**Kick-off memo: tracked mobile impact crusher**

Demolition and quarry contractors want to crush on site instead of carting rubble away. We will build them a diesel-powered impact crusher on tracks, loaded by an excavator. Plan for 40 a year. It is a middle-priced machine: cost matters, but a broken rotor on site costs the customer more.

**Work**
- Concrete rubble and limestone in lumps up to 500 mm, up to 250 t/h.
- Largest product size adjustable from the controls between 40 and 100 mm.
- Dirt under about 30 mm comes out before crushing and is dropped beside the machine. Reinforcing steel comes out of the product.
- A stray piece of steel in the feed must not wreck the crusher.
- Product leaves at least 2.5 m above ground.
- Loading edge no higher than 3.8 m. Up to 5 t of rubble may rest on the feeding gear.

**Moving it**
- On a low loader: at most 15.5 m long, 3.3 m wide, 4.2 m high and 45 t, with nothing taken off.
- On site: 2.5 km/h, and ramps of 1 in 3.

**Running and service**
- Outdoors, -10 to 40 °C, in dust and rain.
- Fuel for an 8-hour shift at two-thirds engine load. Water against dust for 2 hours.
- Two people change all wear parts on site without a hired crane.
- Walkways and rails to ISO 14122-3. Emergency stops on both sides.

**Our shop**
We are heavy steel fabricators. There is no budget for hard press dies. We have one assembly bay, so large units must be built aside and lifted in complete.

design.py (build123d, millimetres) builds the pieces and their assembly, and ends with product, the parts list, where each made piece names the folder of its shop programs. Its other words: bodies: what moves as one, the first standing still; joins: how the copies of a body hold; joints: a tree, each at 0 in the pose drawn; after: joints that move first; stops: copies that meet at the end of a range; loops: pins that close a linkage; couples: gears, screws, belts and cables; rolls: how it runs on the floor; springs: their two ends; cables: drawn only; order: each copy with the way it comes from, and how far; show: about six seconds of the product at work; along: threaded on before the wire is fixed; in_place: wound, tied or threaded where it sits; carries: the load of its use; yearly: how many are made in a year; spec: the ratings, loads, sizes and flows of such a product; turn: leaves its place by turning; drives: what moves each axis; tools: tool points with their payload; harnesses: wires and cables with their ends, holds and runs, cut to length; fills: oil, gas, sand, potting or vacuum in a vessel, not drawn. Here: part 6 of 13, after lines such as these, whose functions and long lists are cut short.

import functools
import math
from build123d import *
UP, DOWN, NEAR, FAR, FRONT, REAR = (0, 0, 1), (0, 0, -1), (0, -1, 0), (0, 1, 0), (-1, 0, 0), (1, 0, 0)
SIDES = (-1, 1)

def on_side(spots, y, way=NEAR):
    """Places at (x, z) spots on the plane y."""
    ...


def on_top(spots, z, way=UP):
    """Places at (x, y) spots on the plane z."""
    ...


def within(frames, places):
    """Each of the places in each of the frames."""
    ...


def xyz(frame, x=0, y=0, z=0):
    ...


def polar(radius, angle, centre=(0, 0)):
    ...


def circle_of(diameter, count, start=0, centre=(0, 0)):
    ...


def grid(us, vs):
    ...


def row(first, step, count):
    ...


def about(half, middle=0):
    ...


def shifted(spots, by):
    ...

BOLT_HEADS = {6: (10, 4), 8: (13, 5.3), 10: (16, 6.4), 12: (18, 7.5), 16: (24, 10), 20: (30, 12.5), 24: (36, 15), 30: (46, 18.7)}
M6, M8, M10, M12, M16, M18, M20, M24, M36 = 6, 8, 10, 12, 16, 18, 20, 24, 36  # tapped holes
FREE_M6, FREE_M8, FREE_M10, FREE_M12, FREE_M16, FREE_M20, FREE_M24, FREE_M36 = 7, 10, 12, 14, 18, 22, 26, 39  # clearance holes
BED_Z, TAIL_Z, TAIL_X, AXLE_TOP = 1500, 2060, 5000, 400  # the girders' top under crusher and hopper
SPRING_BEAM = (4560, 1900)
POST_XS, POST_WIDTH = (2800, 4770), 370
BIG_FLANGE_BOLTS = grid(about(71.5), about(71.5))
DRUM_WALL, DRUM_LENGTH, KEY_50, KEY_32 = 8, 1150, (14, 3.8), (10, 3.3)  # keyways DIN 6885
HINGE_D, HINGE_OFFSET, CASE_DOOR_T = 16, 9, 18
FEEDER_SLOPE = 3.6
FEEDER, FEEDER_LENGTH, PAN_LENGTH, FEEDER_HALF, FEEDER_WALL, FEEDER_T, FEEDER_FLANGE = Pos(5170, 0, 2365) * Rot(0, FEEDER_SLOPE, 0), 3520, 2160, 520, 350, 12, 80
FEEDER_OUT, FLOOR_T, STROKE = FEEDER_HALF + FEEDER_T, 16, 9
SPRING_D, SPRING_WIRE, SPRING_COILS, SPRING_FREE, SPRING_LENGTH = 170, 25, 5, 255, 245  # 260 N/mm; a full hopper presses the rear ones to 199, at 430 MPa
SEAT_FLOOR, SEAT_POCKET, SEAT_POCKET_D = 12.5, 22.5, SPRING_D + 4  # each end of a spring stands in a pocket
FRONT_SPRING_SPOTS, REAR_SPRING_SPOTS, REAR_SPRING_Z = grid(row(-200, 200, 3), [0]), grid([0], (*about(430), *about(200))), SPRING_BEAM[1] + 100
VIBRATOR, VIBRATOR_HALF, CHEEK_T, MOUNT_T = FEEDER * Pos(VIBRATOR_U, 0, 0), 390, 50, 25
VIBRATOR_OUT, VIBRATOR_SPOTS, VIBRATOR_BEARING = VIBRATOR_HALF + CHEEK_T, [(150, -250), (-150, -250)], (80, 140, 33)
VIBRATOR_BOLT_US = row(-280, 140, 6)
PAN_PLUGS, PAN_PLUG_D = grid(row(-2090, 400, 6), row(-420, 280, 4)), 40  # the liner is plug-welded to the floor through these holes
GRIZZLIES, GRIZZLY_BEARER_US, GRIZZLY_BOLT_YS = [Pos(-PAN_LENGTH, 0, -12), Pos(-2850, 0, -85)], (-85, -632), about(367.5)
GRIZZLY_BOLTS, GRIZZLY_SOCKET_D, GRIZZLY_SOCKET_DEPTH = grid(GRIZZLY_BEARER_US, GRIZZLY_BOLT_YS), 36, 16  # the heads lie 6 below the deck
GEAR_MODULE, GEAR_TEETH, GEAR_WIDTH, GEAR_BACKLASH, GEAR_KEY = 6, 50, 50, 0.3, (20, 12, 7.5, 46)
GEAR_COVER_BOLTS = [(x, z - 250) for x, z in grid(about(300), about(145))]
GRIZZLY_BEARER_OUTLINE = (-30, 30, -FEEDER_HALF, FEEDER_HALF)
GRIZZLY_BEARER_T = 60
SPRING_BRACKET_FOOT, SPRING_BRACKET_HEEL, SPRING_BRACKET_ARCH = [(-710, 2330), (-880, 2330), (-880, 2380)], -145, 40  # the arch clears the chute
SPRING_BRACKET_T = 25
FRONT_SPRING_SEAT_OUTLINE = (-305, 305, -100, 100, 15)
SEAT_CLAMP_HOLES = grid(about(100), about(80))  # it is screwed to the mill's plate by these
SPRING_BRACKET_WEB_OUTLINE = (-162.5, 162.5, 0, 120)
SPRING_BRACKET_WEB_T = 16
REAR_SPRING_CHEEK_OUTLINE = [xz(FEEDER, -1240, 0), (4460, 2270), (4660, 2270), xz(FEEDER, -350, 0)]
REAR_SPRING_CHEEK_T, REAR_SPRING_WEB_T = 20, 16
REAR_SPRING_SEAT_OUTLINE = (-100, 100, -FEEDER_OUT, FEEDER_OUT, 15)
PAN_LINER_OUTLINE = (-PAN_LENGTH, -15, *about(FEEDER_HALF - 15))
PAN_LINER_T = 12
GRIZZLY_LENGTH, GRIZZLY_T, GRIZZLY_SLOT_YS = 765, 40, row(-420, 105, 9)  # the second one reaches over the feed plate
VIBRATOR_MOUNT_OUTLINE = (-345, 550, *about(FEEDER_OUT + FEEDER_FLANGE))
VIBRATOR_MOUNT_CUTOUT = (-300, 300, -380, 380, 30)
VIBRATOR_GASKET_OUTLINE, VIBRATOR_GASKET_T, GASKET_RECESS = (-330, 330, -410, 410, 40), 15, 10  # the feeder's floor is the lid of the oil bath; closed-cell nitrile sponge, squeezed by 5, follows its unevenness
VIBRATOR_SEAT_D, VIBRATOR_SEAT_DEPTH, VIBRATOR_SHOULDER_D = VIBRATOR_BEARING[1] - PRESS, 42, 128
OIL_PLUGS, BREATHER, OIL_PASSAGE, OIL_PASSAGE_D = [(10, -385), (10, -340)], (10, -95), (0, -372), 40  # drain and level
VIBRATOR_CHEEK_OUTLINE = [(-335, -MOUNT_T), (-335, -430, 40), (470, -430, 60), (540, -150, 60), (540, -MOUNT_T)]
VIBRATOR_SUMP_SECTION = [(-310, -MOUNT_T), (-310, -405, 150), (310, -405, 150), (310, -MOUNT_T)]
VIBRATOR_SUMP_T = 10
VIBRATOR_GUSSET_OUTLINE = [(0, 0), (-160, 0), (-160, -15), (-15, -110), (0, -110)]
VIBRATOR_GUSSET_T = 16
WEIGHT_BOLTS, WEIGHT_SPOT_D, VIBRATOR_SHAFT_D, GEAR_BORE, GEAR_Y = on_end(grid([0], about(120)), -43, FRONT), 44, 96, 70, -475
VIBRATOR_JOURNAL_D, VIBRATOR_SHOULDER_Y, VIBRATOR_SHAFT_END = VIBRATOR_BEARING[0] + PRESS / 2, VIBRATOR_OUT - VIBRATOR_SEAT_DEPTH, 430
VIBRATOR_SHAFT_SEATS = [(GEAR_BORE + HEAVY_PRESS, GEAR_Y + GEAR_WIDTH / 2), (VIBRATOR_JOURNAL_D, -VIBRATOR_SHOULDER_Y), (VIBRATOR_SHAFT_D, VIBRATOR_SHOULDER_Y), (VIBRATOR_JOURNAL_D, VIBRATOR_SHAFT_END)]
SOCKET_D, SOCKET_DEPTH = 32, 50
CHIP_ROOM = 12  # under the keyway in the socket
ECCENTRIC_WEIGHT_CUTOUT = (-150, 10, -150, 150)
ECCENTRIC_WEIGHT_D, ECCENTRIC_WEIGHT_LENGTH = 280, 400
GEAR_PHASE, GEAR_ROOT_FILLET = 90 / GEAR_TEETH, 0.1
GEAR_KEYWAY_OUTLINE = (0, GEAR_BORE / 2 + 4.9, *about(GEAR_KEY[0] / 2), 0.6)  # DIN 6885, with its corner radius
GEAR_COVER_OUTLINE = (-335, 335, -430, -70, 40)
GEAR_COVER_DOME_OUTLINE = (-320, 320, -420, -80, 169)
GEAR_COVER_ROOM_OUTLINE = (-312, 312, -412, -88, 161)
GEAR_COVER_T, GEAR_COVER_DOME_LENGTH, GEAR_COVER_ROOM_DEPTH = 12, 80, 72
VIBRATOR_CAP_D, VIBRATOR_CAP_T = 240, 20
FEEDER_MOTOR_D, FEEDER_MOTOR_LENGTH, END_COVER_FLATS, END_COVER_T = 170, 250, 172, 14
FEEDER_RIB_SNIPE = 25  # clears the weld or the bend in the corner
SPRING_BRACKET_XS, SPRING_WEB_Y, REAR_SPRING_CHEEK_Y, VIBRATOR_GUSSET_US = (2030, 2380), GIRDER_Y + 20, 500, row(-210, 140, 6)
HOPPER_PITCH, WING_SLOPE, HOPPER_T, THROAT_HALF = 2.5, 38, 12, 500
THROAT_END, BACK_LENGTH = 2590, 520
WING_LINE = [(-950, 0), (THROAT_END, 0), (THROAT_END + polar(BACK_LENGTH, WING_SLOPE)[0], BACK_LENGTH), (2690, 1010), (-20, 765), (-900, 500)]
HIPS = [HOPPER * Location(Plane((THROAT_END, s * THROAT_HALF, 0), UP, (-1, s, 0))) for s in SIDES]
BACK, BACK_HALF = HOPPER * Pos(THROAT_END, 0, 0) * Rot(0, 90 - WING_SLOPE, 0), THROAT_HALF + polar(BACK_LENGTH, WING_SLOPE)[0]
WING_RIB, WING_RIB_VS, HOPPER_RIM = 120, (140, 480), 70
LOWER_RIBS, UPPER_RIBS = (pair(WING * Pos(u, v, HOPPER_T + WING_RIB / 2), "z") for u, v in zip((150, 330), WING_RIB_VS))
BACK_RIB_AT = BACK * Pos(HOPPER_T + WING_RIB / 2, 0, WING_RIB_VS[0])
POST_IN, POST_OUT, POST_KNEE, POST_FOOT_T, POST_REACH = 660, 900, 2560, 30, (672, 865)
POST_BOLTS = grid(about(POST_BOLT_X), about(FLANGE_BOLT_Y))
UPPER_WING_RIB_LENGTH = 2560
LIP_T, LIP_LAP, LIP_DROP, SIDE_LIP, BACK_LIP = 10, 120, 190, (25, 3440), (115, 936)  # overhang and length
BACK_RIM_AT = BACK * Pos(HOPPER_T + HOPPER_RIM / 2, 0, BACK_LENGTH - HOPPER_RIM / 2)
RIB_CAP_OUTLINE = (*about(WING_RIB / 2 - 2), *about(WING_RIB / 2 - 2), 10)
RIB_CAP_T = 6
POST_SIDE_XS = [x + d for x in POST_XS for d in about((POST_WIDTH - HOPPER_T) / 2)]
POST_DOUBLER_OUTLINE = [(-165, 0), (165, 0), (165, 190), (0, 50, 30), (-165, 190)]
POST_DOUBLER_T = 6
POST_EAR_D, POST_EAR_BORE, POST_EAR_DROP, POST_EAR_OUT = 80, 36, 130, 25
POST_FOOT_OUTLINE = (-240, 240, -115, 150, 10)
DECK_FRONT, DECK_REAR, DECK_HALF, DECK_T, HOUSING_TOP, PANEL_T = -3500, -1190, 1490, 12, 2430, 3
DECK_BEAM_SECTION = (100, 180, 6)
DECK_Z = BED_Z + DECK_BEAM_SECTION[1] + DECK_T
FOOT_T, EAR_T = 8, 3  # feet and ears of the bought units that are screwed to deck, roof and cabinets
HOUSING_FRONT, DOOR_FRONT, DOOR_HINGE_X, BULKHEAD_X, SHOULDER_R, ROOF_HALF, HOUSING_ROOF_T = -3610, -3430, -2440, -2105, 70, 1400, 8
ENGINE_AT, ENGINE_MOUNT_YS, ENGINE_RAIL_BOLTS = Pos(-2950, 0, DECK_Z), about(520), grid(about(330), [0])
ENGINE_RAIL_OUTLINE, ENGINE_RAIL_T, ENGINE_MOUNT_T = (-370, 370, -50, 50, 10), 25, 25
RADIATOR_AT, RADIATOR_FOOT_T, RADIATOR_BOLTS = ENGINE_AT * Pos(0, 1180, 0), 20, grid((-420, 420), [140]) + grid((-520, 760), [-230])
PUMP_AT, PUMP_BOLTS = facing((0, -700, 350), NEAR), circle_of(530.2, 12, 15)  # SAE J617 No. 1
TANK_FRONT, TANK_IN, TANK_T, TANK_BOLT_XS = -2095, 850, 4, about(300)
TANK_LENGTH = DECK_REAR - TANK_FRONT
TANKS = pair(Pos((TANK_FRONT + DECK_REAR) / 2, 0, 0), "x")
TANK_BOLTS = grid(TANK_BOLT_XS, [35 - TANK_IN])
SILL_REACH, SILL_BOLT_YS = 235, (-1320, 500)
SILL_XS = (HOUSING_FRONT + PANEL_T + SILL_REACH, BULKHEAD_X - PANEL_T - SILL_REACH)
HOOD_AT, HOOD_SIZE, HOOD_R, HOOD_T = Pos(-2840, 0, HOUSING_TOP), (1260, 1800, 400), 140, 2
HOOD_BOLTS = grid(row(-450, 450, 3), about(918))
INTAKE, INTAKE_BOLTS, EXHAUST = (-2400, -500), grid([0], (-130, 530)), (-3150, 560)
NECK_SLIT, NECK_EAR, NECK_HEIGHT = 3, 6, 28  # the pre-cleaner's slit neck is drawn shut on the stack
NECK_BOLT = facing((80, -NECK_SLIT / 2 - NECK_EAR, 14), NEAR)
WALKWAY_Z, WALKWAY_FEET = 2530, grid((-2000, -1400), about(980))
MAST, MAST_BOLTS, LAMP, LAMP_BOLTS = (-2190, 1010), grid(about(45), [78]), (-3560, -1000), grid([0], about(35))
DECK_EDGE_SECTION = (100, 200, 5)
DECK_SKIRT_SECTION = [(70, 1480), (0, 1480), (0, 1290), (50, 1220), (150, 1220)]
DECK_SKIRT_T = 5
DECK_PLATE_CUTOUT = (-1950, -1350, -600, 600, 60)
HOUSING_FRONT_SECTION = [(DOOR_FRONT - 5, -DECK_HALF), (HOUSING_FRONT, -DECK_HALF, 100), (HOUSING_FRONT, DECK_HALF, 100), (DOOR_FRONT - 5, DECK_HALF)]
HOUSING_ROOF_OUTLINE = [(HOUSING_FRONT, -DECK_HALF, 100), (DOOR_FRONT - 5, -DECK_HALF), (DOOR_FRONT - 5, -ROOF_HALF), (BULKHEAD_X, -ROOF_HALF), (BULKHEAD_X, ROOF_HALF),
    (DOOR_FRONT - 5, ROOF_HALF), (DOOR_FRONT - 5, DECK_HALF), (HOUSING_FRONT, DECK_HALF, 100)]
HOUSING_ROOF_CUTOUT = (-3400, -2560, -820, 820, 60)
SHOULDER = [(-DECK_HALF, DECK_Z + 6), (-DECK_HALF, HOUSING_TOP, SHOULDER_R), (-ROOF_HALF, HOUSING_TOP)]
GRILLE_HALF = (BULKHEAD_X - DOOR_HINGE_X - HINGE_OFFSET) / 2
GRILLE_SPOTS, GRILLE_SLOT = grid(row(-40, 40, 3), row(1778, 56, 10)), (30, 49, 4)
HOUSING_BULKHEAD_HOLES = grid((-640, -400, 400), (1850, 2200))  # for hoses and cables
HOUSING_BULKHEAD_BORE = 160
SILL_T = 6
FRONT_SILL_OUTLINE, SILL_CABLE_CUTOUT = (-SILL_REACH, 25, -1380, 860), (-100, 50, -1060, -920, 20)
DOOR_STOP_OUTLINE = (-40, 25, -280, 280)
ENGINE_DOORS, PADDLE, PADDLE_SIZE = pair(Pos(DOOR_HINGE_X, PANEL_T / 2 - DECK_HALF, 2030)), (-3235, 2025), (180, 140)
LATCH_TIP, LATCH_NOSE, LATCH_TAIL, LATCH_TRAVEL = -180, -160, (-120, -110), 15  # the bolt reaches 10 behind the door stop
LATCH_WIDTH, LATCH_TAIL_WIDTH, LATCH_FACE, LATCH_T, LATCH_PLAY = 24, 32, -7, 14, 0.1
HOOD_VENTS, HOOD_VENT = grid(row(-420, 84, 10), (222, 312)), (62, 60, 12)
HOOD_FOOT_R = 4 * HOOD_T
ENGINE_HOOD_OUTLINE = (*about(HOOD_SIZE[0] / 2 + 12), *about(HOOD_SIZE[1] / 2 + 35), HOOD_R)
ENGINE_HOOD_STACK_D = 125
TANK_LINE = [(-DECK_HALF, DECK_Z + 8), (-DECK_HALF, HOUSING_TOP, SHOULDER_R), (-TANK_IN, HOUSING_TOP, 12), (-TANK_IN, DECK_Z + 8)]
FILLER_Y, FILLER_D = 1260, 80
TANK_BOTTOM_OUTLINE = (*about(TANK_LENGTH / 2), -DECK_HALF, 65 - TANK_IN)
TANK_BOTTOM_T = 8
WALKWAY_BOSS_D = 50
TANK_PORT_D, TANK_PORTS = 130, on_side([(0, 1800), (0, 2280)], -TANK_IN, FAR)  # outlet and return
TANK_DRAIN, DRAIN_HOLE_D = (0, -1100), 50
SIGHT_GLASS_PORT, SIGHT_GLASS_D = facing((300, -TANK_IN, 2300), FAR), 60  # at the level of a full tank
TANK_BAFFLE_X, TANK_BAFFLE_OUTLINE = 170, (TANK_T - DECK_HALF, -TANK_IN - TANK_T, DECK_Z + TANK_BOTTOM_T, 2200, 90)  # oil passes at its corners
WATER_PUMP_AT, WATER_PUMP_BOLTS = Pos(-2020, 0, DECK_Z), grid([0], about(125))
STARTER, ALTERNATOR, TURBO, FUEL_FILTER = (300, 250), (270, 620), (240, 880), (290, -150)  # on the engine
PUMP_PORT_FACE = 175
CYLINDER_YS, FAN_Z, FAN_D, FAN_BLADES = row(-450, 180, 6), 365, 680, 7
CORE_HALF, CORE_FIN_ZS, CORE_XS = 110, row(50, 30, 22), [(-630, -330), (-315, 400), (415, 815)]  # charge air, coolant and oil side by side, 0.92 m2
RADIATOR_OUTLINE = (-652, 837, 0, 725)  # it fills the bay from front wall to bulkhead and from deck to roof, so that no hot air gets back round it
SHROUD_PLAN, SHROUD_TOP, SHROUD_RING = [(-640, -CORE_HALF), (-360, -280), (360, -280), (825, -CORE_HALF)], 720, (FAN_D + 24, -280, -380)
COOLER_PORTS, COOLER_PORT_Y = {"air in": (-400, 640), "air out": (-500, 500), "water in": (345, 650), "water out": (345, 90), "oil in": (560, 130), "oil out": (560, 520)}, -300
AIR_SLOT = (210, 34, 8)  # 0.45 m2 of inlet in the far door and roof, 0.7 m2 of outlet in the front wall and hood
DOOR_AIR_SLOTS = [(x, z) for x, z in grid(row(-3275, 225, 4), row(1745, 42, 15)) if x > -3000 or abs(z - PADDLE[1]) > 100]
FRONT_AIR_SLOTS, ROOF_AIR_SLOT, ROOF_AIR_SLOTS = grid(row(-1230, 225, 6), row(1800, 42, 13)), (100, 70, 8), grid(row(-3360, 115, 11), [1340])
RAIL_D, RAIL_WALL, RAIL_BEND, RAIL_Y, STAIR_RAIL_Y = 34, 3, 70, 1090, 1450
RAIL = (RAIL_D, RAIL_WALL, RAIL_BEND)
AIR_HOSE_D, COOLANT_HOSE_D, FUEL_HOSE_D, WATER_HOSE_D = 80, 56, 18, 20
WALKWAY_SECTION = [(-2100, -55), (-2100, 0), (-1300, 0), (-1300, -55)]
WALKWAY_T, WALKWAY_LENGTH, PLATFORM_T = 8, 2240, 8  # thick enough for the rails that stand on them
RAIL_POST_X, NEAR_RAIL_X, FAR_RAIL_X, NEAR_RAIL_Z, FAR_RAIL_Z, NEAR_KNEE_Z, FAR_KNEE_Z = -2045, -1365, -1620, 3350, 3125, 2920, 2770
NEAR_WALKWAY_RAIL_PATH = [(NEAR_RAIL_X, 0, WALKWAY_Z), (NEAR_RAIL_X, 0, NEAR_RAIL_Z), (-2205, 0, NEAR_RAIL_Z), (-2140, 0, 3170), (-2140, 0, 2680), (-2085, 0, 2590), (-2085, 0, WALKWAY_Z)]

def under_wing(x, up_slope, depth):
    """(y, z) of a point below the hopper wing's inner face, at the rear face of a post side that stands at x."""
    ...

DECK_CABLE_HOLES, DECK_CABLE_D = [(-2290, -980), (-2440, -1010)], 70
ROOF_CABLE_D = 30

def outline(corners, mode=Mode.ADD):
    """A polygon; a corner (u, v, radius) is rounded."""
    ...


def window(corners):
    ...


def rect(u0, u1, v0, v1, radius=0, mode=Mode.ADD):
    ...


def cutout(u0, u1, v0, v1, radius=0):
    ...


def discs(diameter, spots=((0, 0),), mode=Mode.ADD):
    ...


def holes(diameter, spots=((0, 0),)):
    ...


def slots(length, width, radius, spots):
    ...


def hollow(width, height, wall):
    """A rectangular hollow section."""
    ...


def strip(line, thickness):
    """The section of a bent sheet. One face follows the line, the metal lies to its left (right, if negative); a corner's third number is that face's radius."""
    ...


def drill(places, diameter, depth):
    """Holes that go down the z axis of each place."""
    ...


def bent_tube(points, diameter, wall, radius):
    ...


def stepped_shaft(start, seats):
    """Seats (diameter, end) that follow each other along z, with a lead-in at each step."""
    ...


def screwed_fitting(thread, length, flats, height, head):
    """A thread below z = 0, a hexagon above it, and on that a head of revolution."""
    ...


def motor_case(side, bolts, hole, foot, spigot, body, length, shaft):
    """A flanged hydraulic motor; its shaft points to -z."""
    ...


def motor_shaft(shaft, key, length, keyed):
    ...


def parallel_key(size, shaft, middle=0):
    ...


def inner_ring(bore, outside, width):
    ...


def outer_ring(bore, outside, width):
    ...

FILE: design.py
def make_feeder_rib():
    half, low, high = FEEDER_FLANGE / 2, FLOOR_T, FEEDER_WALL - FLOOR_T
    with BuildPart() as part:
        with BuildSketch(Plane.YZ):
            outline([(-half, low), (half, low, FEEDER_RIB_SNIPE), (half, high, FEEDER_RIB_SNIPE), (-half, high)])
        extrude(amount=FEEDER_T / 2, both=True)
    return part.part


def make_grizzly_bearer():
    with BuildPart() as part:
        with BuildSketch():
            rect(*GRIZZLY_BEARER_OUTLINE)
            holes(M16, grid([0], GRIZZLY_BOLT_YS))
        extrude(amount=-GRIZZLY_BEARER_T)
    return part.part


def feeder_level(x, w):
    """The height at x of the plane that lies w above the underside of the feeder's floor."""
    return FEEDER.position.Z + w / math.cos(math.radians(FEEDER_SLOPE)) + (FEEDER.position.X - x) * math.tan(math.radians(FEEDER_SLOPE))


def spring_bracket(x):
    """Runs from the top flange round the bottom flange to the cross bar, so that the side plate isn't bent."""
    front, rear = about(SPRING_BRACKET_T / 2, x)
    top, heel = feeder_level(rear, FEEDER_WALL - FLOOR_T), feeder_level(x, SPRING_BRACKET_HEEL)
    arch = [(-560, heel), (-590, heel + SPRING_BRACKET_ARCH, 20), (-660, heel + SPRING_BRACKET_ARCH, 40)]
    with BuildPart() as part:
        with BuildSketch(Plane.YZ):
            outline([(-FEEDER_OUT, top), (-FEEDER_OUT, heel), *arch, *SPRING_BRACKET_FOOT, (-590, top)])
            cutout(-FEEDER_OUT - FEEDER_FLANGE, -FEEDER_HALF, feeder_level(rear, 0), feeder_level(front, FLOOR_T))
        extrude(amount=SPRING_BRACKET_T / 2, both=True)
    return part.part


def make_spring_bracket():
    return spring_bracket(SPRING_BRACKET_XS[0])


def make_short_spring_bracket():
    return spring_bracket(SPRING_BRACKET_XS[1])


def make_rear_spring_web():
    """Makes one beam of the rear spring seat and the floor."""
    with BuildPart() as part:
        with BuildSketch(Plane.YZ):
            rect(*about(REAR_SPRING_CHEEK_Y - REAR_SPRING_CHEEK_T / 2), REAR_SPRING_CHEEK_OUTLINE[1][1], feeder_level(SPRING_BEAM[0] + REAR_SPRING_WEB_T / 2, 0))
        extrude(amount=REAR_SPRING_WEB_T / 2, both=True)
    return part.part


def spring_seat(plate, spots):
    with BuildPart() as part:
        with BuildSketch(Plane.XY.offset(-SEAT_FLOOR)):
            rect(*plate)
        extrude(amount=SEAT_FLOOR + SEAT_POCKET)
        drill(on_top(spots, SEAT_POCKET), SEAT_POCKET_D, SEAT_POCKET)
    return part.part


def make_front_spring_seat():
    with BuildPart() as part:
        add(spring_seat(FRONT_SPRING_SEAT_OUTLINE, FRONT_SPRING_SPOTS))
        drill(on_top(SEAT_CLAMP_HOLES, SEAT_POCKET), FREE_M6, SEAT_FLOOR + SEAT_POCKET)
    return part.part


def make_spring_bracket_web():
    with BuildPart() as part:
        with BuildSketch(Plane.XZ):
            rect(*SPRING_BRACKET_WEB_OUTLINE)
        extrude(amount=SPRING_BRACKET_WEB_T / 2, both=True)
    return part.part


def make_rear_spring_cheek():
    with BuildPart() as part:
        with BuildSketch(Plane.XZ):
            outline(REAR_SPRING_CHEEK_OUTLINE)
        extrude(amount=REAR_SPRING_CHEEK_T / 2, both=True)
    return part.part


def make_rear_spring_seat():
    return spring_seat(REAR_SPRING_SEAT_OUTLINE, REAR_SPRING_SPOTS)


def make_feeder_spring():
    with BuildPart() as part:
        with BuildSketch():
            discs(SPRING_D)
            holes(SPRING_D - 2 * SPRING_WIRE)
        extrude(amount=SPRING_LENGTH)
    return part.part


def make_pan_liner():
    with BuildPart() as part:
        with BuildSketch():
            rect(*PAN_LINER_OUTLINE)
            holes(PAN_PLUG_D, PAN_PLUGS)
        extrude(amount=PAN_LINER_T)
    return part.part


def grizzly_plate():
    """Its slots widen from 25 to 50, so that stones don't wedge."""
    with BuildPart() as part:
        with BuildSketch():
            rect(-GRIZZLY_LENGTH, -2, *about(FEEDER_HALF - 10))
            for y in GRIZZLY_SLOT_YS:
                window([(-140, y - 12.5, 10), (-140, y + 12.5, 10), (-GRIZZLY_LENGTH, y + 25), (-GRIZZLY_LENGTH, y - 25)])
            holes(FREE_M16, GRIZZLY_BOLTS)
        extrude(amount=GRIZZLY_T)
    return part.part


def make_grizzly():
    with BuildPart() as part:
        add(grizzly_plate())
        drill(on_top(GRIZZLY_BOLTS, GRIZZLY_T), GRIZZLY_SOCKET_D, GRIZZLY_SOCKET_DEPTH)
    return part.part


def make_vibrator_mount():
    with BuildPart() as part:
        with BuildSketch():
            rect(*VIBRATOR_MOUNT_OUTLINE)
            cutout(*VIBRATOR_MOUNT_CUTOUT)
            holes(M20, grid(VIBRATOR_BOLT_US, about(FEEDER_OUT + FEEDER_FLANGE / 2)))
        extrude(amount=-MOUNT_T)
        with BuildSketch():
            rect(*VIBRATOR_GASKET_OUTLINE)
        extrude(amount=-GASKET_RECESS, mode=Mode.SUBTRACT)
    return part.part


def make_motor_side_cheek():
    # its shoulders locate the shafts
    with BuildPart() as part:
        with BuildSketch(Plane.XZ):
            outline(VIBRATOR_CHEEK_OUTLINE)
            holes(VIBRATOR_SHOULDER_D, VIBRATOR_SPOTS)
            holes(M16, [*OIL_PLUGS, BREATHER])
        extrude(amount=-CHEEK_T)
        drill(on_side(VIBRATOR_SPOTS, 0), VIBRATOR_SEAT_D, VIBRATOR_SEAT_DEPTH)
        drill(on_side([hole for spot in VIBRATOR_SPOTS for hole in shifted(BIG_FLANGE_BOLTS, spot)], 0), M16, 38)
    return part.part


def make_gear_side_cheek():
    with BuildPart() as part:
        with BuildSketch(Plane.XZ):
            outline(VIBRATOR_CHEEK_OUTLINE)
            holes(VIBRATOR_SEAT_D, VIBRATOR_SPOTS)
            holes(OIL_PASSAGE_D, [OIL_PASSAGE])
        extrude(amount=CHEEK_T)
        drill(on_side(GEAR_COVER_BOLTS, 0, FAR), M12, 30)
    return part.part


def make_vibrator_gasket():
    with BuildPart() as part:
        with BuildSketch():
            rect(*VIBRATOR_GASKET_OUTLINE)
            offset(amount=-0.2)
            cutout(*VIBRATOR_MOUNT_CUTOUT)
        extrude(amount=VIBRATOR_GASKET_T)
    return part.part


def make_breather():
    return screwed_fitting(M16, 12, 22, 9, [(8, 20), (14, 20), (14, 34, 4), (0, 34)])


def make_vibrator_sump():
    with BuildPart() as part:
        with BuildSketch(Plane.XZ):
            strip(VIBRATOR_SUMP_SECTION, -VIBRATOR_SUMP_T)
        extrude(amount=VIBRATOR_HALF, both=True)
    return part.part


def make_vibrator_gusset():
    with BuildPart() as part:
        with BuildSketch(Plane.YZ):
            outline(VIBRATOR_GUSSET_OUTLINE)
        extrude(amount=VIBRATOR_GUSSET_T / 2, both=True)
    return part.part


def make_vibrator_shaft():
    with BuildPart() as part:
        add(stepped_shaft(GEAR_Y - GEAR_WIDTH / 2, VIBRATOR_SHAFT_SEATS))
        with BuildSketch(Plane.XY.offset(VIBRATOR_SHAFT_END)):  # motor socket
            discs(SOCKET_D)
            rect(0, SOCKET_D / 2 + KEY_32[1], *about(KEY_32[0] / 2))
        extrude(amount=-SOCKET_DEPTH, mode=Mode.SUBTRACT)
        drill([Pos(0, 0, VIBRATOR_SHAFT_END)], SOCKET_D, SOCKET_DEPTH + CHIP_ROOM)
        drill(within(WEIGHT_BOLTS, Pos(0, 0, 10)), WEIGHT_SPOT_D, 10)
        drill(WEIGHT_BOLTS, FREE_M24, VIBRATOR_SHAFT_D)
        add(parallel_key(GEAR_KEY, GEAR_BORE, GEAR_Y), mode=Mode.SUBTRACT)
    return part.part


def make_vibrator_bearing_inner_ring():
    return inner_ring(*VIBRATOR_BEARING)


def make_vibrator_bearing_outer_ring():
    return outer_ring(*VIBRATOR_BEARING)


def make_eccentric_weight():
    with BuildPart() as part:
        with BuildSketch():
            discs(ECCENTRIC_WEIGHT_D)
            holes(VIBRATOR_SHAFT_D)
            cutout(*ECCENTRIC_WEIGHT_CUTOUT)
        extrude(amount=ECCENTRIC_WEIGHT_LENGTH / 2, both=True)
        drill(WEIGHT_BOLTS, M24, 155)
    return part.part


def make_gear_key():
    return parallel_key(GEAR_KEY, GEAR_BORE)


def make_timing_gear():
    # involute teeth, the first one a quarter of a pitch from the keyway: the second gear, turned over, meshes with it
    with BuildPart() as part:
        pitch = GEAR_MODULE * GEAR_TEETH / 2
        radii = (pitch - 1.25 * GEAR_MODULE, pitch - 0.6 * GEAR_MODULE, pitch, pitch + GEAR_MODULE)
        pressure = [math.acos(pitch * math.cos(math.radians(20)) / r) for r in radii]
        halves = [90 / GEAR_TEETH + math.degrees(math.tan(pressure[2]) - pressure[2] - math.tan(a) + a - GEAR_BACKLASH / 2 / pitch) for a in pressure]
        halves[0] += math.degrees(GEAR_ROOT_FILLET / radii[0])
        with BuildSketch():
            with BuildLine():
                for angle in row(GEAR_PHASE, 360 / GEAR_TEETH, GEAR_TEETH):
                    rising, falling = ([polar(r, angle + s * half) for r, half in zip(radii, halves)] for s in SIDES)
                    Spline(*rising)
                    Line(rising[-1], falling[-1])
                    Spline(*falling)
                    Line(falling[0], polar(radii[0], angle + 360 / GEAR_TEETH - halves[0]))
            make_face()
            holes(GEAR_BORE)
            cutout(*GEAR_KEYWAY_OUTLINE)
        extrude(amount=GEAR_WIDTH / 2, both=True)
    return part.part


def make_gear_cover():
    # closes the oil bath, on liquid gasket
    with BuildPart() as part:
        with BuildSketch(Plane.XZ):
            rect(*GEAR_COVER_OUTLINE)
            holes(FREE_M12, GEAR_COVER_BOLTS)
        extrude(amount=-GEAR_COVER_T)
        with BuildSketch(Plane.XZ):  # dome
            rect(*GEAR_COVER_DOME_OUTLINE)
        extrude(amount=-GEAR_COVER_DOME_LENGTH)
        with BuildSketch(Plane.XZ):  # room
            rect(*GEAR_COVER_ROOM_OUTLINE)
        extrude(amount=-GEAR_COVER_ROOM_DEPTH, mode=Mode.SUBTRACT)
    return part.part


def make_vibrator_cap():
    with BuildPart() as part:
        with BuildSketch():
            discs(VIBRATOR_CAP_D)
            holes(FREE_M16, BIG_FLANGE_BOLTS)
        extrude(amount=VIBRATOR_CAP_T)
        with BuildSketch():  # spigot against the outer ring
            discs(VIBRATOR_BEARING[1] - 0.2)
            holes(VIBRATOR_SHOULDER_D - 4)
        extrude(amount=VIBRATOR_BEARING[2] + 0.3 - VIBRATOR_SEAT_DEPTH)
    return part.part


def make_feeder_motor():
    with BuildPart() as part:
        add(motor_case(190, BIG_FLANGE_BOLTS, FREE_M16, 20, 140, FEEDER_MOTOR_D, FEEDER_MOTOR_LENGTH, SOCKET_D))
        with BuildSketch(Plane.XY.offset(FEEDER_MOTOR_LENGTH)):  # end cover
            RegularPolygon(END_COVER_FLATS / 2, 8, major_radius=False, rotation=22.5)
        extrude(amount=-END_COVER_T)
        with BuildSketch(Plane.XY.offset(FEEDER_MOTOR_LENGTH)):  # its screw heads and bearing boss
            discs(60)
            with Locations(*circle_of(END_COVER_FLATS - 36, 8, 22.5)):
                RegularPolygon(BOLT_HEADS[M12][0] / 2, 6, major_radius=False)
        extrude(amount=BOLT_HEADS[M12][1])
    return part.part


def make_feeder_motor_shaft():
    return motor_shaft(32, KEY_32, 55, 42)


# ---------------------------------------------------------------- Hopper


def make_hopper_wing():
    with BuildPart() as part:
        with BuildSketch():
            outline(WING_LINE)
        extrude(amount=HOPPER_T / 2, both=True)
    return part.part


def make_hopper_back():
    with BuildPart() as part:
        with BuildSketch(Plane.YZ):
            outline([(-THROAT_HALF, 0), (THROAT_HALF, 0), (BACK_HALF, BACK_LENGTH), (-BACK_HALF, BACK_LENGTH)])
        extrude(amount=HOPPER_T)
    return part.part


def make_upper_wing_rib():
    with BuildPart() as part:
        with BuildSketch(Plane.YZ):
            hollow(WING_RIB, WING_RIB, 6)
        extrude(amount=UPPER_WING_RIB_LENGTH)
    return part.part


def lower_rib(side):
    """Mitred to the back rib at the hopper's corner."""
    with BuildPart() as part:
        with BuildSketch(Plane.YZ):
            hollow(WING_RIB, WING_RIB, 6)
        extrude(amount=THROAT_END + WING_RIB)
        split(bisect_by=Plane(LOWER_RIBS[side].inverse() * HIPS[side]))
    return part.part


def make_near_lower_wing_rib():
    return lower_rib(0)


def make_far_lower_wing_rib():
    return lower_rib(1)


def hopper_lip(overhang, length):
    """Laps on the slope and reaches down into the feeder."""
    with BuildPart() as part:
        edge = polar(-overhang, WING_SLOPE)
        with BuildSketch(Plane.XZ):
            strip([polar(LIP_LAP, WING_SLOPE), edge, (edge[0], -LIP_DROP)], -LIP_T)
        extrude(amount=length / 2, both=True)
    return part.part


def make_side_lip():
    return hopper_lip(*SIDE_LIP)


def make_back_lip():
    return hopper_lip(*BACK_LIP)

def wing_rim(corners, mitred):
    """The rim along the wing's edge between the middle two of four corners; mitred says which ends meet another rim."""
    with BuildPart() as part:
        before, start, end, after = (Vector(*corner) for corner in corners)
        way = (end - start).normalized()
        with BuildSketch(Plane(start + Vector(-way.Y, way.X) * (HOPPER_RIM / 2), UP, way)):
            hollow(HOPPER_RIM, HOPPER_RIM, 5)
        extrude(amount=(end - start).length)
        if mitred[0]:
            split(bisect_by=Plane(start, z_dir=way + (start - before).normalized()))
        if mitred[1]:
            split(bisect_by=Plane(end, z_dir=-way - (after - end).normalized()))
    return part.part


def make_corner_rim():
    return wing_rim(WING_LINE[1:5], (False, True))


def make_top_rim():
    return wing_rim(WING_LINE[2:6], (True, True))


def make_front_rim():
    return wing_rim(WING_LINE[3:] + WING_LINE[:1], (True, False))


def make_back_rim():
    with BuildPart() as part:
        with BuildSketch(Plane.XZ):
            hollow(HOPPER_RIM, HOPPER_RIM, 5)
        extrude(amount=BACK_HALF + HOPPER_RIM, both=True)
        for hip in HIPS:
            split(bisect_by=Plane(BACK_RIM_AT.inverse() * hip), keep=Keep.BOTTOM)
    return part.part


def make_back_rib():
    with BuildPart() as part:
        with BuildSketch(Plane.XZ):
            hollow(WING_RIB, WING_RIB, 6)
        extrude(amount=BACK_HALF, both=True)
        for hip in HIPS:
            split(bisect_by=Plane(BACK_RIB_AT.inverse() * hip), keep=Keep.BOTTOM)
    return part.part


def make_rib_cap():
    with BuildPart() as part:
        with BuildSketch():
            rect(*RIB_CAP_OUTLINE)
        extrude(amount=RIB_CAP_T)
    return part.part


def post_side(x, reach, ribs, ear=False):
    """Its top follows the wing up to `reach`, and is notched for the ribs."""
    with BuildPart() as part:
        with BuildSketch(Plane.YZ):
            outline([(-POST_IN, TAIL_Z + POST_FOOT_T), (-POST_IN, POST_KNEE), under_wing(x, 190, HOPPER_T), under_wing(x, reach, HOPPER_T), (-POST_OUT, POST_KNEE, 48), (-POST_OUT, TAIL_Z + POST_FOOT_T)])
            for v in ribs:
                (low, high), deep = about(WING_RIB / 2 + 2, v), HOPPER_T + WING_RIB + 2
                window([under_wing(x, low, 0), under_wing(x, high, 0), under_wing(x, high, deep), under_wing(x, low, deep)])
            if ear:  # the hopper is lifted by these
                top = Vector(under_wing(x, reach, HOPPER_T))
                down = (Vector(-POST_OUT, POST_KNEE) - top).normalized()
                spot = top + down * POST_EAR_DROP + Vector(down.Y, -down.X) * POST_EAR_OUT
                discs(POST_EAR_D, [spot])
                holes(POST_EAR_BORE, [spot])
        extrude(amount=HOPPER_T / 2, both=True)
    return part.part


def post_face(x, reach):
    with BuildPart() as part:
        with BuildSketch(Plane.YZ):
            strip([(-POST_OUT, TAIL_Z + POST_FOOT_T), (-POST_OUT, POST_KNEE, 48), under_wing(x, reach - 4, HOPPER_T + 10)], -HOPPER_T)
        extrude(amount=(POST_WIDTH - 2 * HOPPER_T) / 2, both=True)
    return part.part


def make_front_post_fore_side():
    return post_side(POST_SIDE_XS[0], POST_REACH[0], [])


def make_front_post_aft_side():
    return post_side(POST_SIDE_XS[1], POST_REACH[0], WING_RIB_VS[:1], ear=True)


def make_rear_post_fore_side():
    return post_side(POST_SIDE_XS[2], POST_REACH[1], WING_RIB_VS, ear=True)


def make_rear_post_aft_side():
    return post_side(POST_SIDE_XS[3], POST_REACH[1], WING_RIB_VS)


def make_front_post_face():
    return post_face(POST_SIDE_XS[1], POST_REACH[0])


def make_rear_post_face():
    return post_face(POST_SIDE_XS[3], POST_REACH[1])


def make_post_doubler():
    with BuildPart() as part:
        with BuildSketch(Plane.XZ):
            outline(POST_DOUBLER_OUTLINE)
        extrude(amount=POST_DOUBLER_T / 2, both=True)
    return part.part


def make_post_foot():
    with BuildPart() as part:
        with BuildSketch():
            rect(*POST_FOOT_OUTLINE)
            holes(FREE_M20, POST_BOLTS)
        extrude(amount=POST_FOOT_T)
    return part.part


# ---------------------------------------------------------------- Power unit


def make_deck_beam():
    with BuildPart() as part:
        with BuildSketch(Plane.XZ):
            hollow(*DECK_BEAM_SECTION)
        extrude(amount=DECK_HALF - DECK_EDGE_SECTION[0], both=True)
    return part.part


def make_deck_edge():
    with BuildPart() as part:
        with BuildSketch(Plane.YZ):
            hollow(*DECK_EDGE_SECTION)
        extrude(amount=DECK_REAR - DECK_FRONT)
    return part.part


def make_deck_skirt():
    with BuildPart() as part:
        with BuildSketch(Plane.YZ):
            strip(DECK_SKIRT_SECTION, DECK_SKIRT_T)
        extrude(amount=(DECK_REAR - DECK_FRONT) / 2, both=True)
    return part.part


def make_deck_plate():
    with BuildPart() as part:
        with BuildSketch():
            rect(DECK_FRONT, DECK_REAR, -DECK_HALF, DECK_HALF)
            cutout(*DECK_PLATE_CUTOUT)
            holes(DECK_CABLE_D, DECK_CABLE_HOLES)
            holes(DRAIN_HOLE_D, [xyz(tank, *TANK_DRAIN)[:2] for tank in TANKS])
            holes(M8, [xyz(WATER_PUMP_AT, *spot)[:2] for spot in WATER_PUMP_BOLTS])
            holes(M12, [xyz(RADIATOR_AT, *spot)[:2] for spot in RADIATOR_BOLTS] + [xyz(tank, *spot)[:2] for tank in TANKS for spot in TANK_BOLTS] + grid(SILL_XS, SILL_BOLT_YS))
        extrude(amount=-DECK_T)
    return part.part


def make_engine_rail():
    with BuildPart() as part:
        with BuildSketch():
            rect(*ENGINE_RAIL_OUTLINE)
            holes(M16, ENGINE_RAIL_BOLTS)
        extrude(amount=ENGINE_RAIL_T)
    return part.part


def make_diesel_engine():
    with BuildPart() as part:
        with BuildSketch(Plane.XZ):  # sump, block and head
            outline([(-170, 30), (170, 30), (260, 260), (260, 520), (170, 620), (170, 980, 40), (-170, 980, 40), (-170, 620), (-260, 520), (-260, 260)])
        extrude(amount=580, both=True)
        with BuildSketch(Plane.XZ.offset(580)):  # flywheel housing
            discs(570, [(0, 350)])
        extrude(amount=120)
        with BuildSketch(Plane.XZ.offset(-580)):  # fan drive
            discs(160, [(0, FAN_Z)])
        extrude(amount=-200)
        with BuildSketch(Plane.XZ.offset(-780)):  # fan
            discs(220, [(0, FAN_Z)])
            for angle in row(90, 360 / FAN_BLADES, FAN_BLADES):
                outline([(0, FAN_Z), *((*polar(FAN_D / 2, edge, (0, FAN_Z)), 25) for edge in about(17, angle))])
        extrude(amount=-70)
        with BuildSketch(Plane.XZ):  # silencer
            discs(250, [(-200, 900)])
        extrude(amount=650, both=True)
        with BuildSketch(Plane.XY.offset(900)):
            discs(110, [(EXHAUST[0] - ENGINE_AT.position.X, EXHAUST[1])])
        extrude(amount=290)
        for spot, diameter, start, length in ((STARTER, 120, -580, 300), (ALTERNATOR, 160, 380, 190), (TURBO, 200, -100, 200)):
            with BuildSketch(Plane.XZ.offset(-start)):
                discs(diameter, [spot])
            extrude(amount=-length)
        with BuildSketch(Plane.XY.offset(330)):  # fuel filter
            discs(90, [FUEL_FILTER])
        extrude(amount=200)
        with BuildSketch(Plane.YZ):  # control unit
            rect(30, 300, 290, 500, 15)
        extrude(amount=305)
        with BuildSketch(*[Plane((0, y, ENGINE_RAIL_T)) for y in ENGINE_MOUNT_YS]):  # mounts
            rect(*ENGINE_RAIL_OUTLINE)
            holes(FREE_M16, ENGINE_RAIL_BOLTS)
        extrude(amount=ENGINE_MOUNT_T)
        drill(within(PUMP_AT, on_top(PUMP_BOLTS, 0)), M10, 25)
        with BuildSketch(Plane.XY.offset(960)):  # six rocker covers
            with Locations(*grid([45], CYLINDER_YS)):
                RectangleRounded(190, 155, 30)
        extrude(amount=65, taper=8)
        with BuildSketch(*[Plane.XZ.offset(y) for y in about(380)]):  # straps of the silencer
            discs(262, [(-200, 900)])
        extrude(amount=20, both=True)
        with BuildSketch(*[Plane.XZ.offset(y) for y in CYLINDER_YS]):  # ribs of the crankcase
            outline([(-250, 260), (-285, 260), (-268, 520), (-250, 520)])
        extrude(amount=8, both=True)
        with BuildSketch(Plane.XY.offset(245)):  # flange of the sump
            rect(-290, 0, -575, 575, 20)
        extrude(amount=20)
        drill(on_top([(EXHAUST[0] - ENGINE_AT.position.X, EXHAUST[1])], 1190), 104, 200)  # tail pipe
    return part.part


def make_main_pump():
    with BuildPart() as part:
        with BuildSketch(Plane.XZ):
            outline([(0, 0), (280, 0), (280, 15), (235, 15), (150, 110), (150, 520, 20), (65, 520), (65, 640, 10), (0, 640)])
        revolve(axis=Axis.Z)
        with BuildSketch(Plane.YZ):  # port block with ISO 6162 flanges
            rect(-110, 110, 200, 480, 15)
        extrude(amount=PUMP_PORT_FACE)
        drill(on_top(PUMP_BOLTS, 15), FREE_M10, 15)
    return part.part


def make_radiator():
    bore, root, mouth = SHROUD_RING
    with BuildPart() as part:
        with BuildSketch():  # fan shroud
            outline(SHROUD_PLAN)
        extrude(amount=SHROUD_TOP)
        with BuildSketch(Plane.XZ.offset(-root)):
            discs(bore + 2 * HOOD_T, [(0, FAN_Z)])
        extrude(amount=root - mouth)
        with BuildSketch(Plane.XY.offset(FOOT_T)):
            outline(shifted(SHROUD_PLAN, (0, PANEL_T)))
        extrude(amount=SHROUD_TOP - FOOT_T - HOOD_T, mode=Mode.SUBTRACT)
        drill(on_side([(0, FAN_Z)], mouth), bore, root - mouth + PANEL_T)
        with BuildSketch():
            rect(*RADIATOR_OUTLINE[:2], -260, 170, 10)
            holes(FREE_M12, RADIATOR_BOLTS)
        extrude(amount=RADIATOR_FOOT_T)
        with BuildSketch(Plane.XZ):
            rect(*RADIATOR_OUTLINE)
        extrude(amount=CORE_HALF, both=True)
        with BuildSketch(Plane.XZ):  # hose stubs
            discs(AIR_HOSE_D, COOLER_PORTS.values())
        extrude(amount=-COOLER_PORT_Y)
        with BuildSketch(Plane.XZ.offset(-CORE_HALF)):  # fins
            for left, right in CORE_XS:
                with Locations(*grid([(left + right) / 2], CORE_FIN_ZS)):
                    Rectangle(right - left, 20)
        extrude(amount=12, mode=Mode.SUBTRACT)
    return part.part


def make_housing_front():
    with BuildPart() as part:
        with BuildSketch(Plane.XY.offset(BED_Z)):
            strip(HOUSING_FRONT_SECTION, -PANEL_T)
        extrude(amount=HOUSING_TOP - HOUSING_ROOF_T - BED_Z)
        with BuildSketch(Plane.YZ.offset(HOUSING_FRONT)):
            with Locations(*FRONT_AIR_SLOTS):
                RectangleRounded(*AIR_SLOT)
        extrude(amount=PANEL_T, mode=Mode.SUBTRACT)
        with BuildSketch(Plane.XZ):
            rect(DECK_FRONT - 4, DOOR_FRONT, BED_Z, DECK_Z)
        extrude(amount=DECK_HALF, both=True, mode=Mode.SUBTRACT)
    return part.part


def make_housing_roof():
    with BuildPart() as part:
        with BuildSketch():
            outline(HOUSING_ROOF_OUTLINE)
            cutout(*HOUSING_ROOF_CUTOUT)
            slots(*ROOF_AIR_SLOT, ROOF_AIR_SLOTS)
            holes(ROOF_CABLE_D, [LAMP, MAST])
            holes(M8, [xyz(HOOD_AT, *spot)[:2] for spot in HOOD_BOLTS] + shifted(INTAKE_BOLTS, INTAKE) + shifted(MAST_BOLTS, MAST) + shifted(LAMP_BOLTS, LAMP))
        extrude(amount=-HOUSING_ROOF_T)
    return part.part


def make_grille_panel():
    with BuildPart() as part:
        with BuildSketch(Plane.YZ):
            strip(SHOULDER, -PANEL_T)
        extrude(amount=GRILLE_HALF, both=True)
        with BuildSketch(Plane.XZ):
            with Locations(*GRILLE_SPOTS):
                RectangleRounded(*GRILLE_SLOT)
        extrude(amount=DECK_HALF, mode=Mode.SUBTRACT)
    return part.part


def make_housing_bulkhead():
    with BuildPart() as part:
        with BuildSketch(Plane.YZ):
            outline([(PANEL_T - DECK_HALF, DECK_Z), (DECK_HALF - PANEL_T, DECK_Z), (DECK_HALF - PANEL_T, HOUSING_TOP - HOUSING_ROOF_T, SHOULDER_R), (PANEL_T - DECK_HALF, HOUSING_TOP - HOUSING_ROOF_T, SHOULDER_R)])
            holes(HOUSING_BULKHEAD_BORE, HOUSING_BULKHEAD_HOLES)
        extrude(amount=-PANEL_T)
    return part.part


def make_front_sill():
    """Turned over, it is the bulkhead's sill too."""
    with BuildPart() as part:
        with BuildSketch():
            rect(*FRONT_SILL_OUTLINE)
            cutout(*SILL_CABLE_CUTOUT)
            holes(FREE_M12, grid([0], SILL_BOLT_YS))
        extrude(amount=SILL_T / 2, both=True)
    return part.part


def make_door_stop():
    with BuildPart() as part:
        with BuildSketch(Plane.XZ):
            rect(*DOOR_STOP_OUTLINE)
        extrude(amount=PANEL_T / 2, both=True)
    return part.part


def engine_door(side):
    with BuildPart() as part:
        with BuildSketch(Plane.YZ.offset(DOOR_FRONT)):
            strip([(-side * y, *rest) for y, *rest in [*SHOULDER[:2], (-ROOF_HALF - 4, HOUSING_TOP)]], side * PANEL_T)
        extrude(amount=DOOR_HINGE_X - HINGE_OFFSET - DOOR_FRONT)
        with BuildSketch(Plane.XZ):
            rect(*about(PADDLE_SIZE[0] / 2, PADDLE[0]), *about(PADDLE_SIZE[1] / 2, PADDLE[1]), 12)
        extrude(amount=-side * DECK_HALF, mode=Mode.SUBTRACT)
    return part.part


def make_near_engine_door():
    return engine_door(-1)


def make_far_engine_door():
    # lets the cooling air in
    with BuildPart() as part:
        add(engine_door(1))
        with BuildSketch(Plane.XZ):
            with Locations(*DOOR_AIR_SLOTS):
                RectangleRounded(*AIR_SLOT)
        extrude(amount=-DECK_HALF, mode=Mode.SUBTRACT)
    return part.part


def make_paddle_latch():
    with BuildPart() as part:
        with BuildSketch(Plane.XY.offset(4)):
            RectangleRounded(*PADDLE_SIZE, 12)
        extrude(amount=-32)
        with BuildSketch(Plane.XY.offset(4)):  # the recess round the paddle
            rect(-68, 68, -48, 48, 6)
            cutout(-15, 50, -36, 36, 5)
        extrude(amount=-26, mode=Mode.SUBTRACT)
        with BuildSketch(Plane.XY.offset(-PANEL_T)):  # the guide of the bolt
            rect(LATCH_NOSE, -PADDLE_SIZE[0] / 2, -22, 22)
        extrude(amount=-22)
        with BuildSketch(Plane.XY.offset(LATCH_FACE + LATCH_PLAY)):
            rect(LATCH_NOSE, LATCH_TAIL[0], *about(LATCH_WIDTH / 2 + LATCH_PLAY))
            rect(LATCH_TAIL[0], LATCH_TAIL[1] + LATCH_TRAVEL, *about(LATCH_TAIL_WIDTH / 2 + LATCH_PLAY))
        extrude(amount=-LATCH_T - 2 * LATCH_PLAY, mode=Mode.SUBTRACT)
    return part.part


def make_latch_bolt():
    with BuildPart() as part:
        with BuildSketch(Plane.XY.offset(LATCH_FACE)):
            rect(LATCH_TIP, LATCH_TAIL[0], *about(LATCH_WIDTH / 2))
            rect(*LATCH_TAIL, *about(LATCH_TAIL_WIDTH / 2))
        extrude(amount=-LATCH_T)
        chamfer(part.faces().sort_by(Axis.X)[0].edges().sort_by(Axis.Z)[0], LATCH_T - 1)  # lets the door slam shut
    return part.part


def make_air_cleaner():
    with BuildPart() as part:
        with BuildSketch():
            rect(-60, 60, -150, 550, 8)
            holes(FREE_M8, INTAKE_BOLTS)
        extrude(amount=FOOT_T)
        with BuildSketch(Plane.XZ.offset(100)):
            discs(240, [(0, 128)])
            rect(-50, 50, 0, 40)
        extrude(amount=-600)
        with BuildSketch(Plane.XY.offset(128)):
            discs(110)
        extrude(amount=330)
    return part.part


def hood_body(inset):
    with BuildPart() as part:
        with BuildSketch():
            rect(*about(HOOD_SIZE[0] / 2 - inset), *about(HOOD_SIZE[1] / 2 - inset), HOOD_R + 20 - inset)
        extrude(amount=HOOD_SIZE[2] - inset)
        fillet(part.edges().group_by(Axis.Z)[-1], HOOD_R - inset)
        with BuildSketch(Plane.XY.offset(HOOD_T - inset)):  # the flange, before it is trimmed
            Rectangle(HOOD_SIZE[0] + 2 * HOOD_SIZE[2], HOOD_SIZE[1] + 2 * HOOD_SIZE[2])
        extrude(amount=-HOOD_R - HOOD_T + inset)
        fillet(part.faces().filter_by(Plane.XY).sort_by(Axis.Z)[1].inner_wires()[0].edges(), HOOD_FOOT_R + inset)
    return part.part


def make_engine_hood():
    with BuildPart() as part:
        add(hood_body(0))
        add(hood_body(HOOD_T), mode=Mode.SUBTRACT)
        with BuildSketch():
            rect(*ENGINE_HOOD_OUTLINE)
            holes(FREE_M8, HOOD_BOLTS)
        extrude(amount=HOOD_SIZE[2], mode=Mode.INTERSECT)
        with BuildSketch(Plane.XZ):
            with Locations(*HOOD_VENTS):
                RectangleRounded(*HOOD_VENT)
        extrude(amount=HOOD_SIZE[1], both=True, mode=Mode.SUBTRACT)
        with BuildSketch():  # stack
            discs(ENGINE_HOOD_STACK_D, shifted([INTAKE, EXHAUST], (-HOOD_AT.position.X, 0)))
        extrude(amount=HOOD_SIZE[2], mode=Mode.SUBTRACT)
    return part.part


def make_pre_cleaner():
    with BuildPart() as part:
        with BuildSketch(Plane.XZ):
            outline([(55, 0), (65, 0), (65, 30), (120, 40), (120, 85), (128, 85), (128, 100), (122, 100), (122, 170, 25), (0, 190), (0, 48), (55, 48)])
        revolve(axis=Axis.Z)
        with BuildSketch():  # ears of the clamp
            rect(60, 92, *about(NECK_SLIT / 2 + NECK_EAR))
        extrude(amount=NECK_HEIGHT - 2)
        with BuildSketch():
            rect(0, 100, *about(NECK_SLIT / 2))
        extrude(amount=NECK_HEIGHT, mode=Mode.SUBTRACT)
        drill([NECK_BOLT], FREE_M8, NECK_EAR)
        drill([NECK_BOLT], M8, 2 * NECK_EAR + NECK_SLIT)
    return part.part


def make_tank_shell():
    """Fuel on the platform side, hydraulic oil on the other."""
    with BuildPart() as part:
        with BuildSketch(Plane.YZ):
            strip(TANK_LINE, -TANK_T)
        extrude(amount=(TANK_LENGTH - 2 * TANK_T) / 2, both=True)
        drill([Pos(0, -FILLER_Y, HOUSING_TOP)], FILLER_D, TANK_T)
        drill(TANK_PORTS, TANK_PORT_D, TANK_T)
        drill([SIGHT_GLASS_PORT], SIGHT_GLASS_D, TANK_T)
    return part.part


def make_tank_end():
    with BuildPart() as part:
        with BuildSketch(Plane.YZ):
            outline(TANK_LINE)
        extrude(amount=TANK_T / 2, both=True)
    return part.part


def make_tank_bottom():
    with BuildPart() as part:
        with BuildSketch():
            rect(*TANK_BOTTOM_OUTLINE)
            holes(FREE_M12, TANK_BOLTS)
            holes(M16, [TANK_DRAIN])
        extrude(amount=TANK_BOTTOM_T)
    return part.part


def make_walkway_boss():
    with BuildPart() as part:
        with BuildSketch():
            discs(WALKWAY_BOSS_D)
        extrude(amount=HOUSING_TOP + WALKWAY_T - WALKWAY_Z)
        drill([Pos()], M12, 30)
    return part.part


def make_filler_cap():
    with BuildPart() as part:
        with BuildSketch(Plane.XZ):
            outline([(0, -40), (FILLER_D / 2, -40), (FILLER_D / 2, 0), (55, 0), (55, 30, 8), (0, 30)])
        revolve(axis=Axis.Z)
    return part.part


def make_tank_baffle():
    with BuildPart() as part:
        with BuildSketch(Plane.YZ):
            rect(*TANK_BAFFLE_OUTLINE)
        extrude(amount=TANK_T / 2, both=True)
    return part.part


def tank_fitting(inside, outside):
    """A unit on a weld-in flange, from the outlines of what lies inside and outside the tank's wall."""
    with BuildPart() as part:
        with BuildSketch(Plane.XZ):
            outline([*inside, (TANK_PORT_D / 2 - 0.5, -10), (TANK_PORT_D / 2 - 0.5, 0), (TANK_PORT_D / 2 + 20, 0), (TANK_PORT_D / 2 + 20, 20), *outside])
        revolve(axis=Axis.Z)
    return part.part


def make_suction_strainer():
    return tank_fitting([(0, -330), (58, -330, 8), (58, -10)], [(60, 20), (60, 110, 5), (51, 110), (51, 150), (0, 150)])


def make_return_filter():
    return tank_fitting([(0, -480), (62, -480, 8), (62, -10)], [(75, 20), (75, 100, 20), (31.5, 100), (31.5, 130), (0, 130)])


def make_fuel_cock():
    return tank_fitting([(0, -120), (20, -120, 4), (20, -10)], [(22, 20), (22, 80, 4), (7, 80), (7, 110), (0, 110)])


def make_fuel_sender():
    return tank_fitting([(0, -440), (30, -440, 10), (30, -360, 10), (4, -360), (4, -40), (25, -40), (25, -10)], [(35, 20), (35, 45, 6), (0, 45)])


def make_sight_glass():
    with BuildPart() as part:
        with BuildSketch(Plane.XZ):
            outline([(0, -TANK_T), (SIGHT_GLASS_D / 2 - 0.5, -TANK_T), (SIGHT_GLASS_D / 2 - 0.5, 0), (40, 0), (40, 16, 3), (26, 16), (24, 10), (0, 10)])
        revolve(axis=Axis.Z)
    return part.part


def make_water_pump():
    with BuildPart() as part:
        with BuildSketch():
            rect(-45, 45, -140, 140, 8)
            holes(FREE_M8, WATER_PUMP_BOLTS)
        extrude(amount=6)
        with BuildSketch(Plane.XZ):  # motor
            discs(84, [(0, 45)])
        extrude(amount=105, both=True)
        with BuildSketch():  # head
            rect(-50, 50, -105, -30, 12)
        extrude(amount=105)
    return part.part


def make_work_lamp():
    with BuildPart() as part:
        with BuildSketch():
            rect(-25, 25, -50, 50, 6)
            holes(FREE_M8, LAMP_BOLTS)
        extrude(amount=FOOT_T)
        with BuildSketch(Plane.XZ):
            outline([(-12, 5), (12, 5), (-40, 170), (-64, 170)])
        extrude(amount=12, both=True)
        with BuildSketch(Plane.XZ):
            outline([(-120, 165), (-60, 165), (10, 200, 15), (10, 255, 15), (-60, 290), (-120, 290)])
        extrude(amount=75, both=True)
    return part.part


def make_beacon_mast():
    with BuildPart() as part:
        with BuildSketch():
            rect(-70, 70, -60, 100, 6)
            holes(FREE_M8, MAST_BOLTS)
        extrude(amount=FOOT_T)
        with BuildSketch(Plane.XZ):
            outline([(-60, 5), (60, 5), (90, 200), (90, 780, 20), (-30, 780, 20), (-30, 390), (-130, 390), (-130, 200)])
        extrude(amount=50, both=True)
        add(bent_tube([(30, 0, 770), (-10, 0, 900), (30, 0, 1120)], 22, 0, 200))
    return part.part


# ---------------------------------------------------------------- Stairs, rails and control box


def make_walkway():
    with BuildPart() as part:
        with BuildSketch(Plane.XZ):
            strip(WALKWAY_SECTION, -WALKWAY_T)
        extrude(amount=WALKWAY_LENGTH / 2, both=True)
        drill(on_top(WALKWAY_FEET, 0), FREE_M12, WALKWAY_T)
    return part.part


def coped_tube(length, diameter=RAIL_D, wall=RAIL_WALL, both=True):
    """Along z between the axes of the tubes that it meets, which lie along x."""
    with BuildPart() as part:
        with BuildSketch():
            discs(diameter)
            holes(diameter - 2 * wall)
        extrude(amount=length)
        for z in (length, 0)[:1 + both]:
            with BuildSketch(Plane.YZ):
                discs(diameter, [(0, z)])
                rect(-diameter, diameter, *about(diameter / 4, z))
            extrude(amount=diameter, both=True, mode=Mode.SUBTRACT)
    return part.part


def make_near_walkway_rail():
    return bent_tube(NEAR_WALKWAY_RAIL_PATH, *RAIL)


def make_rail_post():
    return coped_tube(NEAR_RAIL_Z - WALKWAY_Z, both=False)


def make_near_knee_rail():
    return coped_tube(NEAR_RAIL_X - RAIL_POST_X)
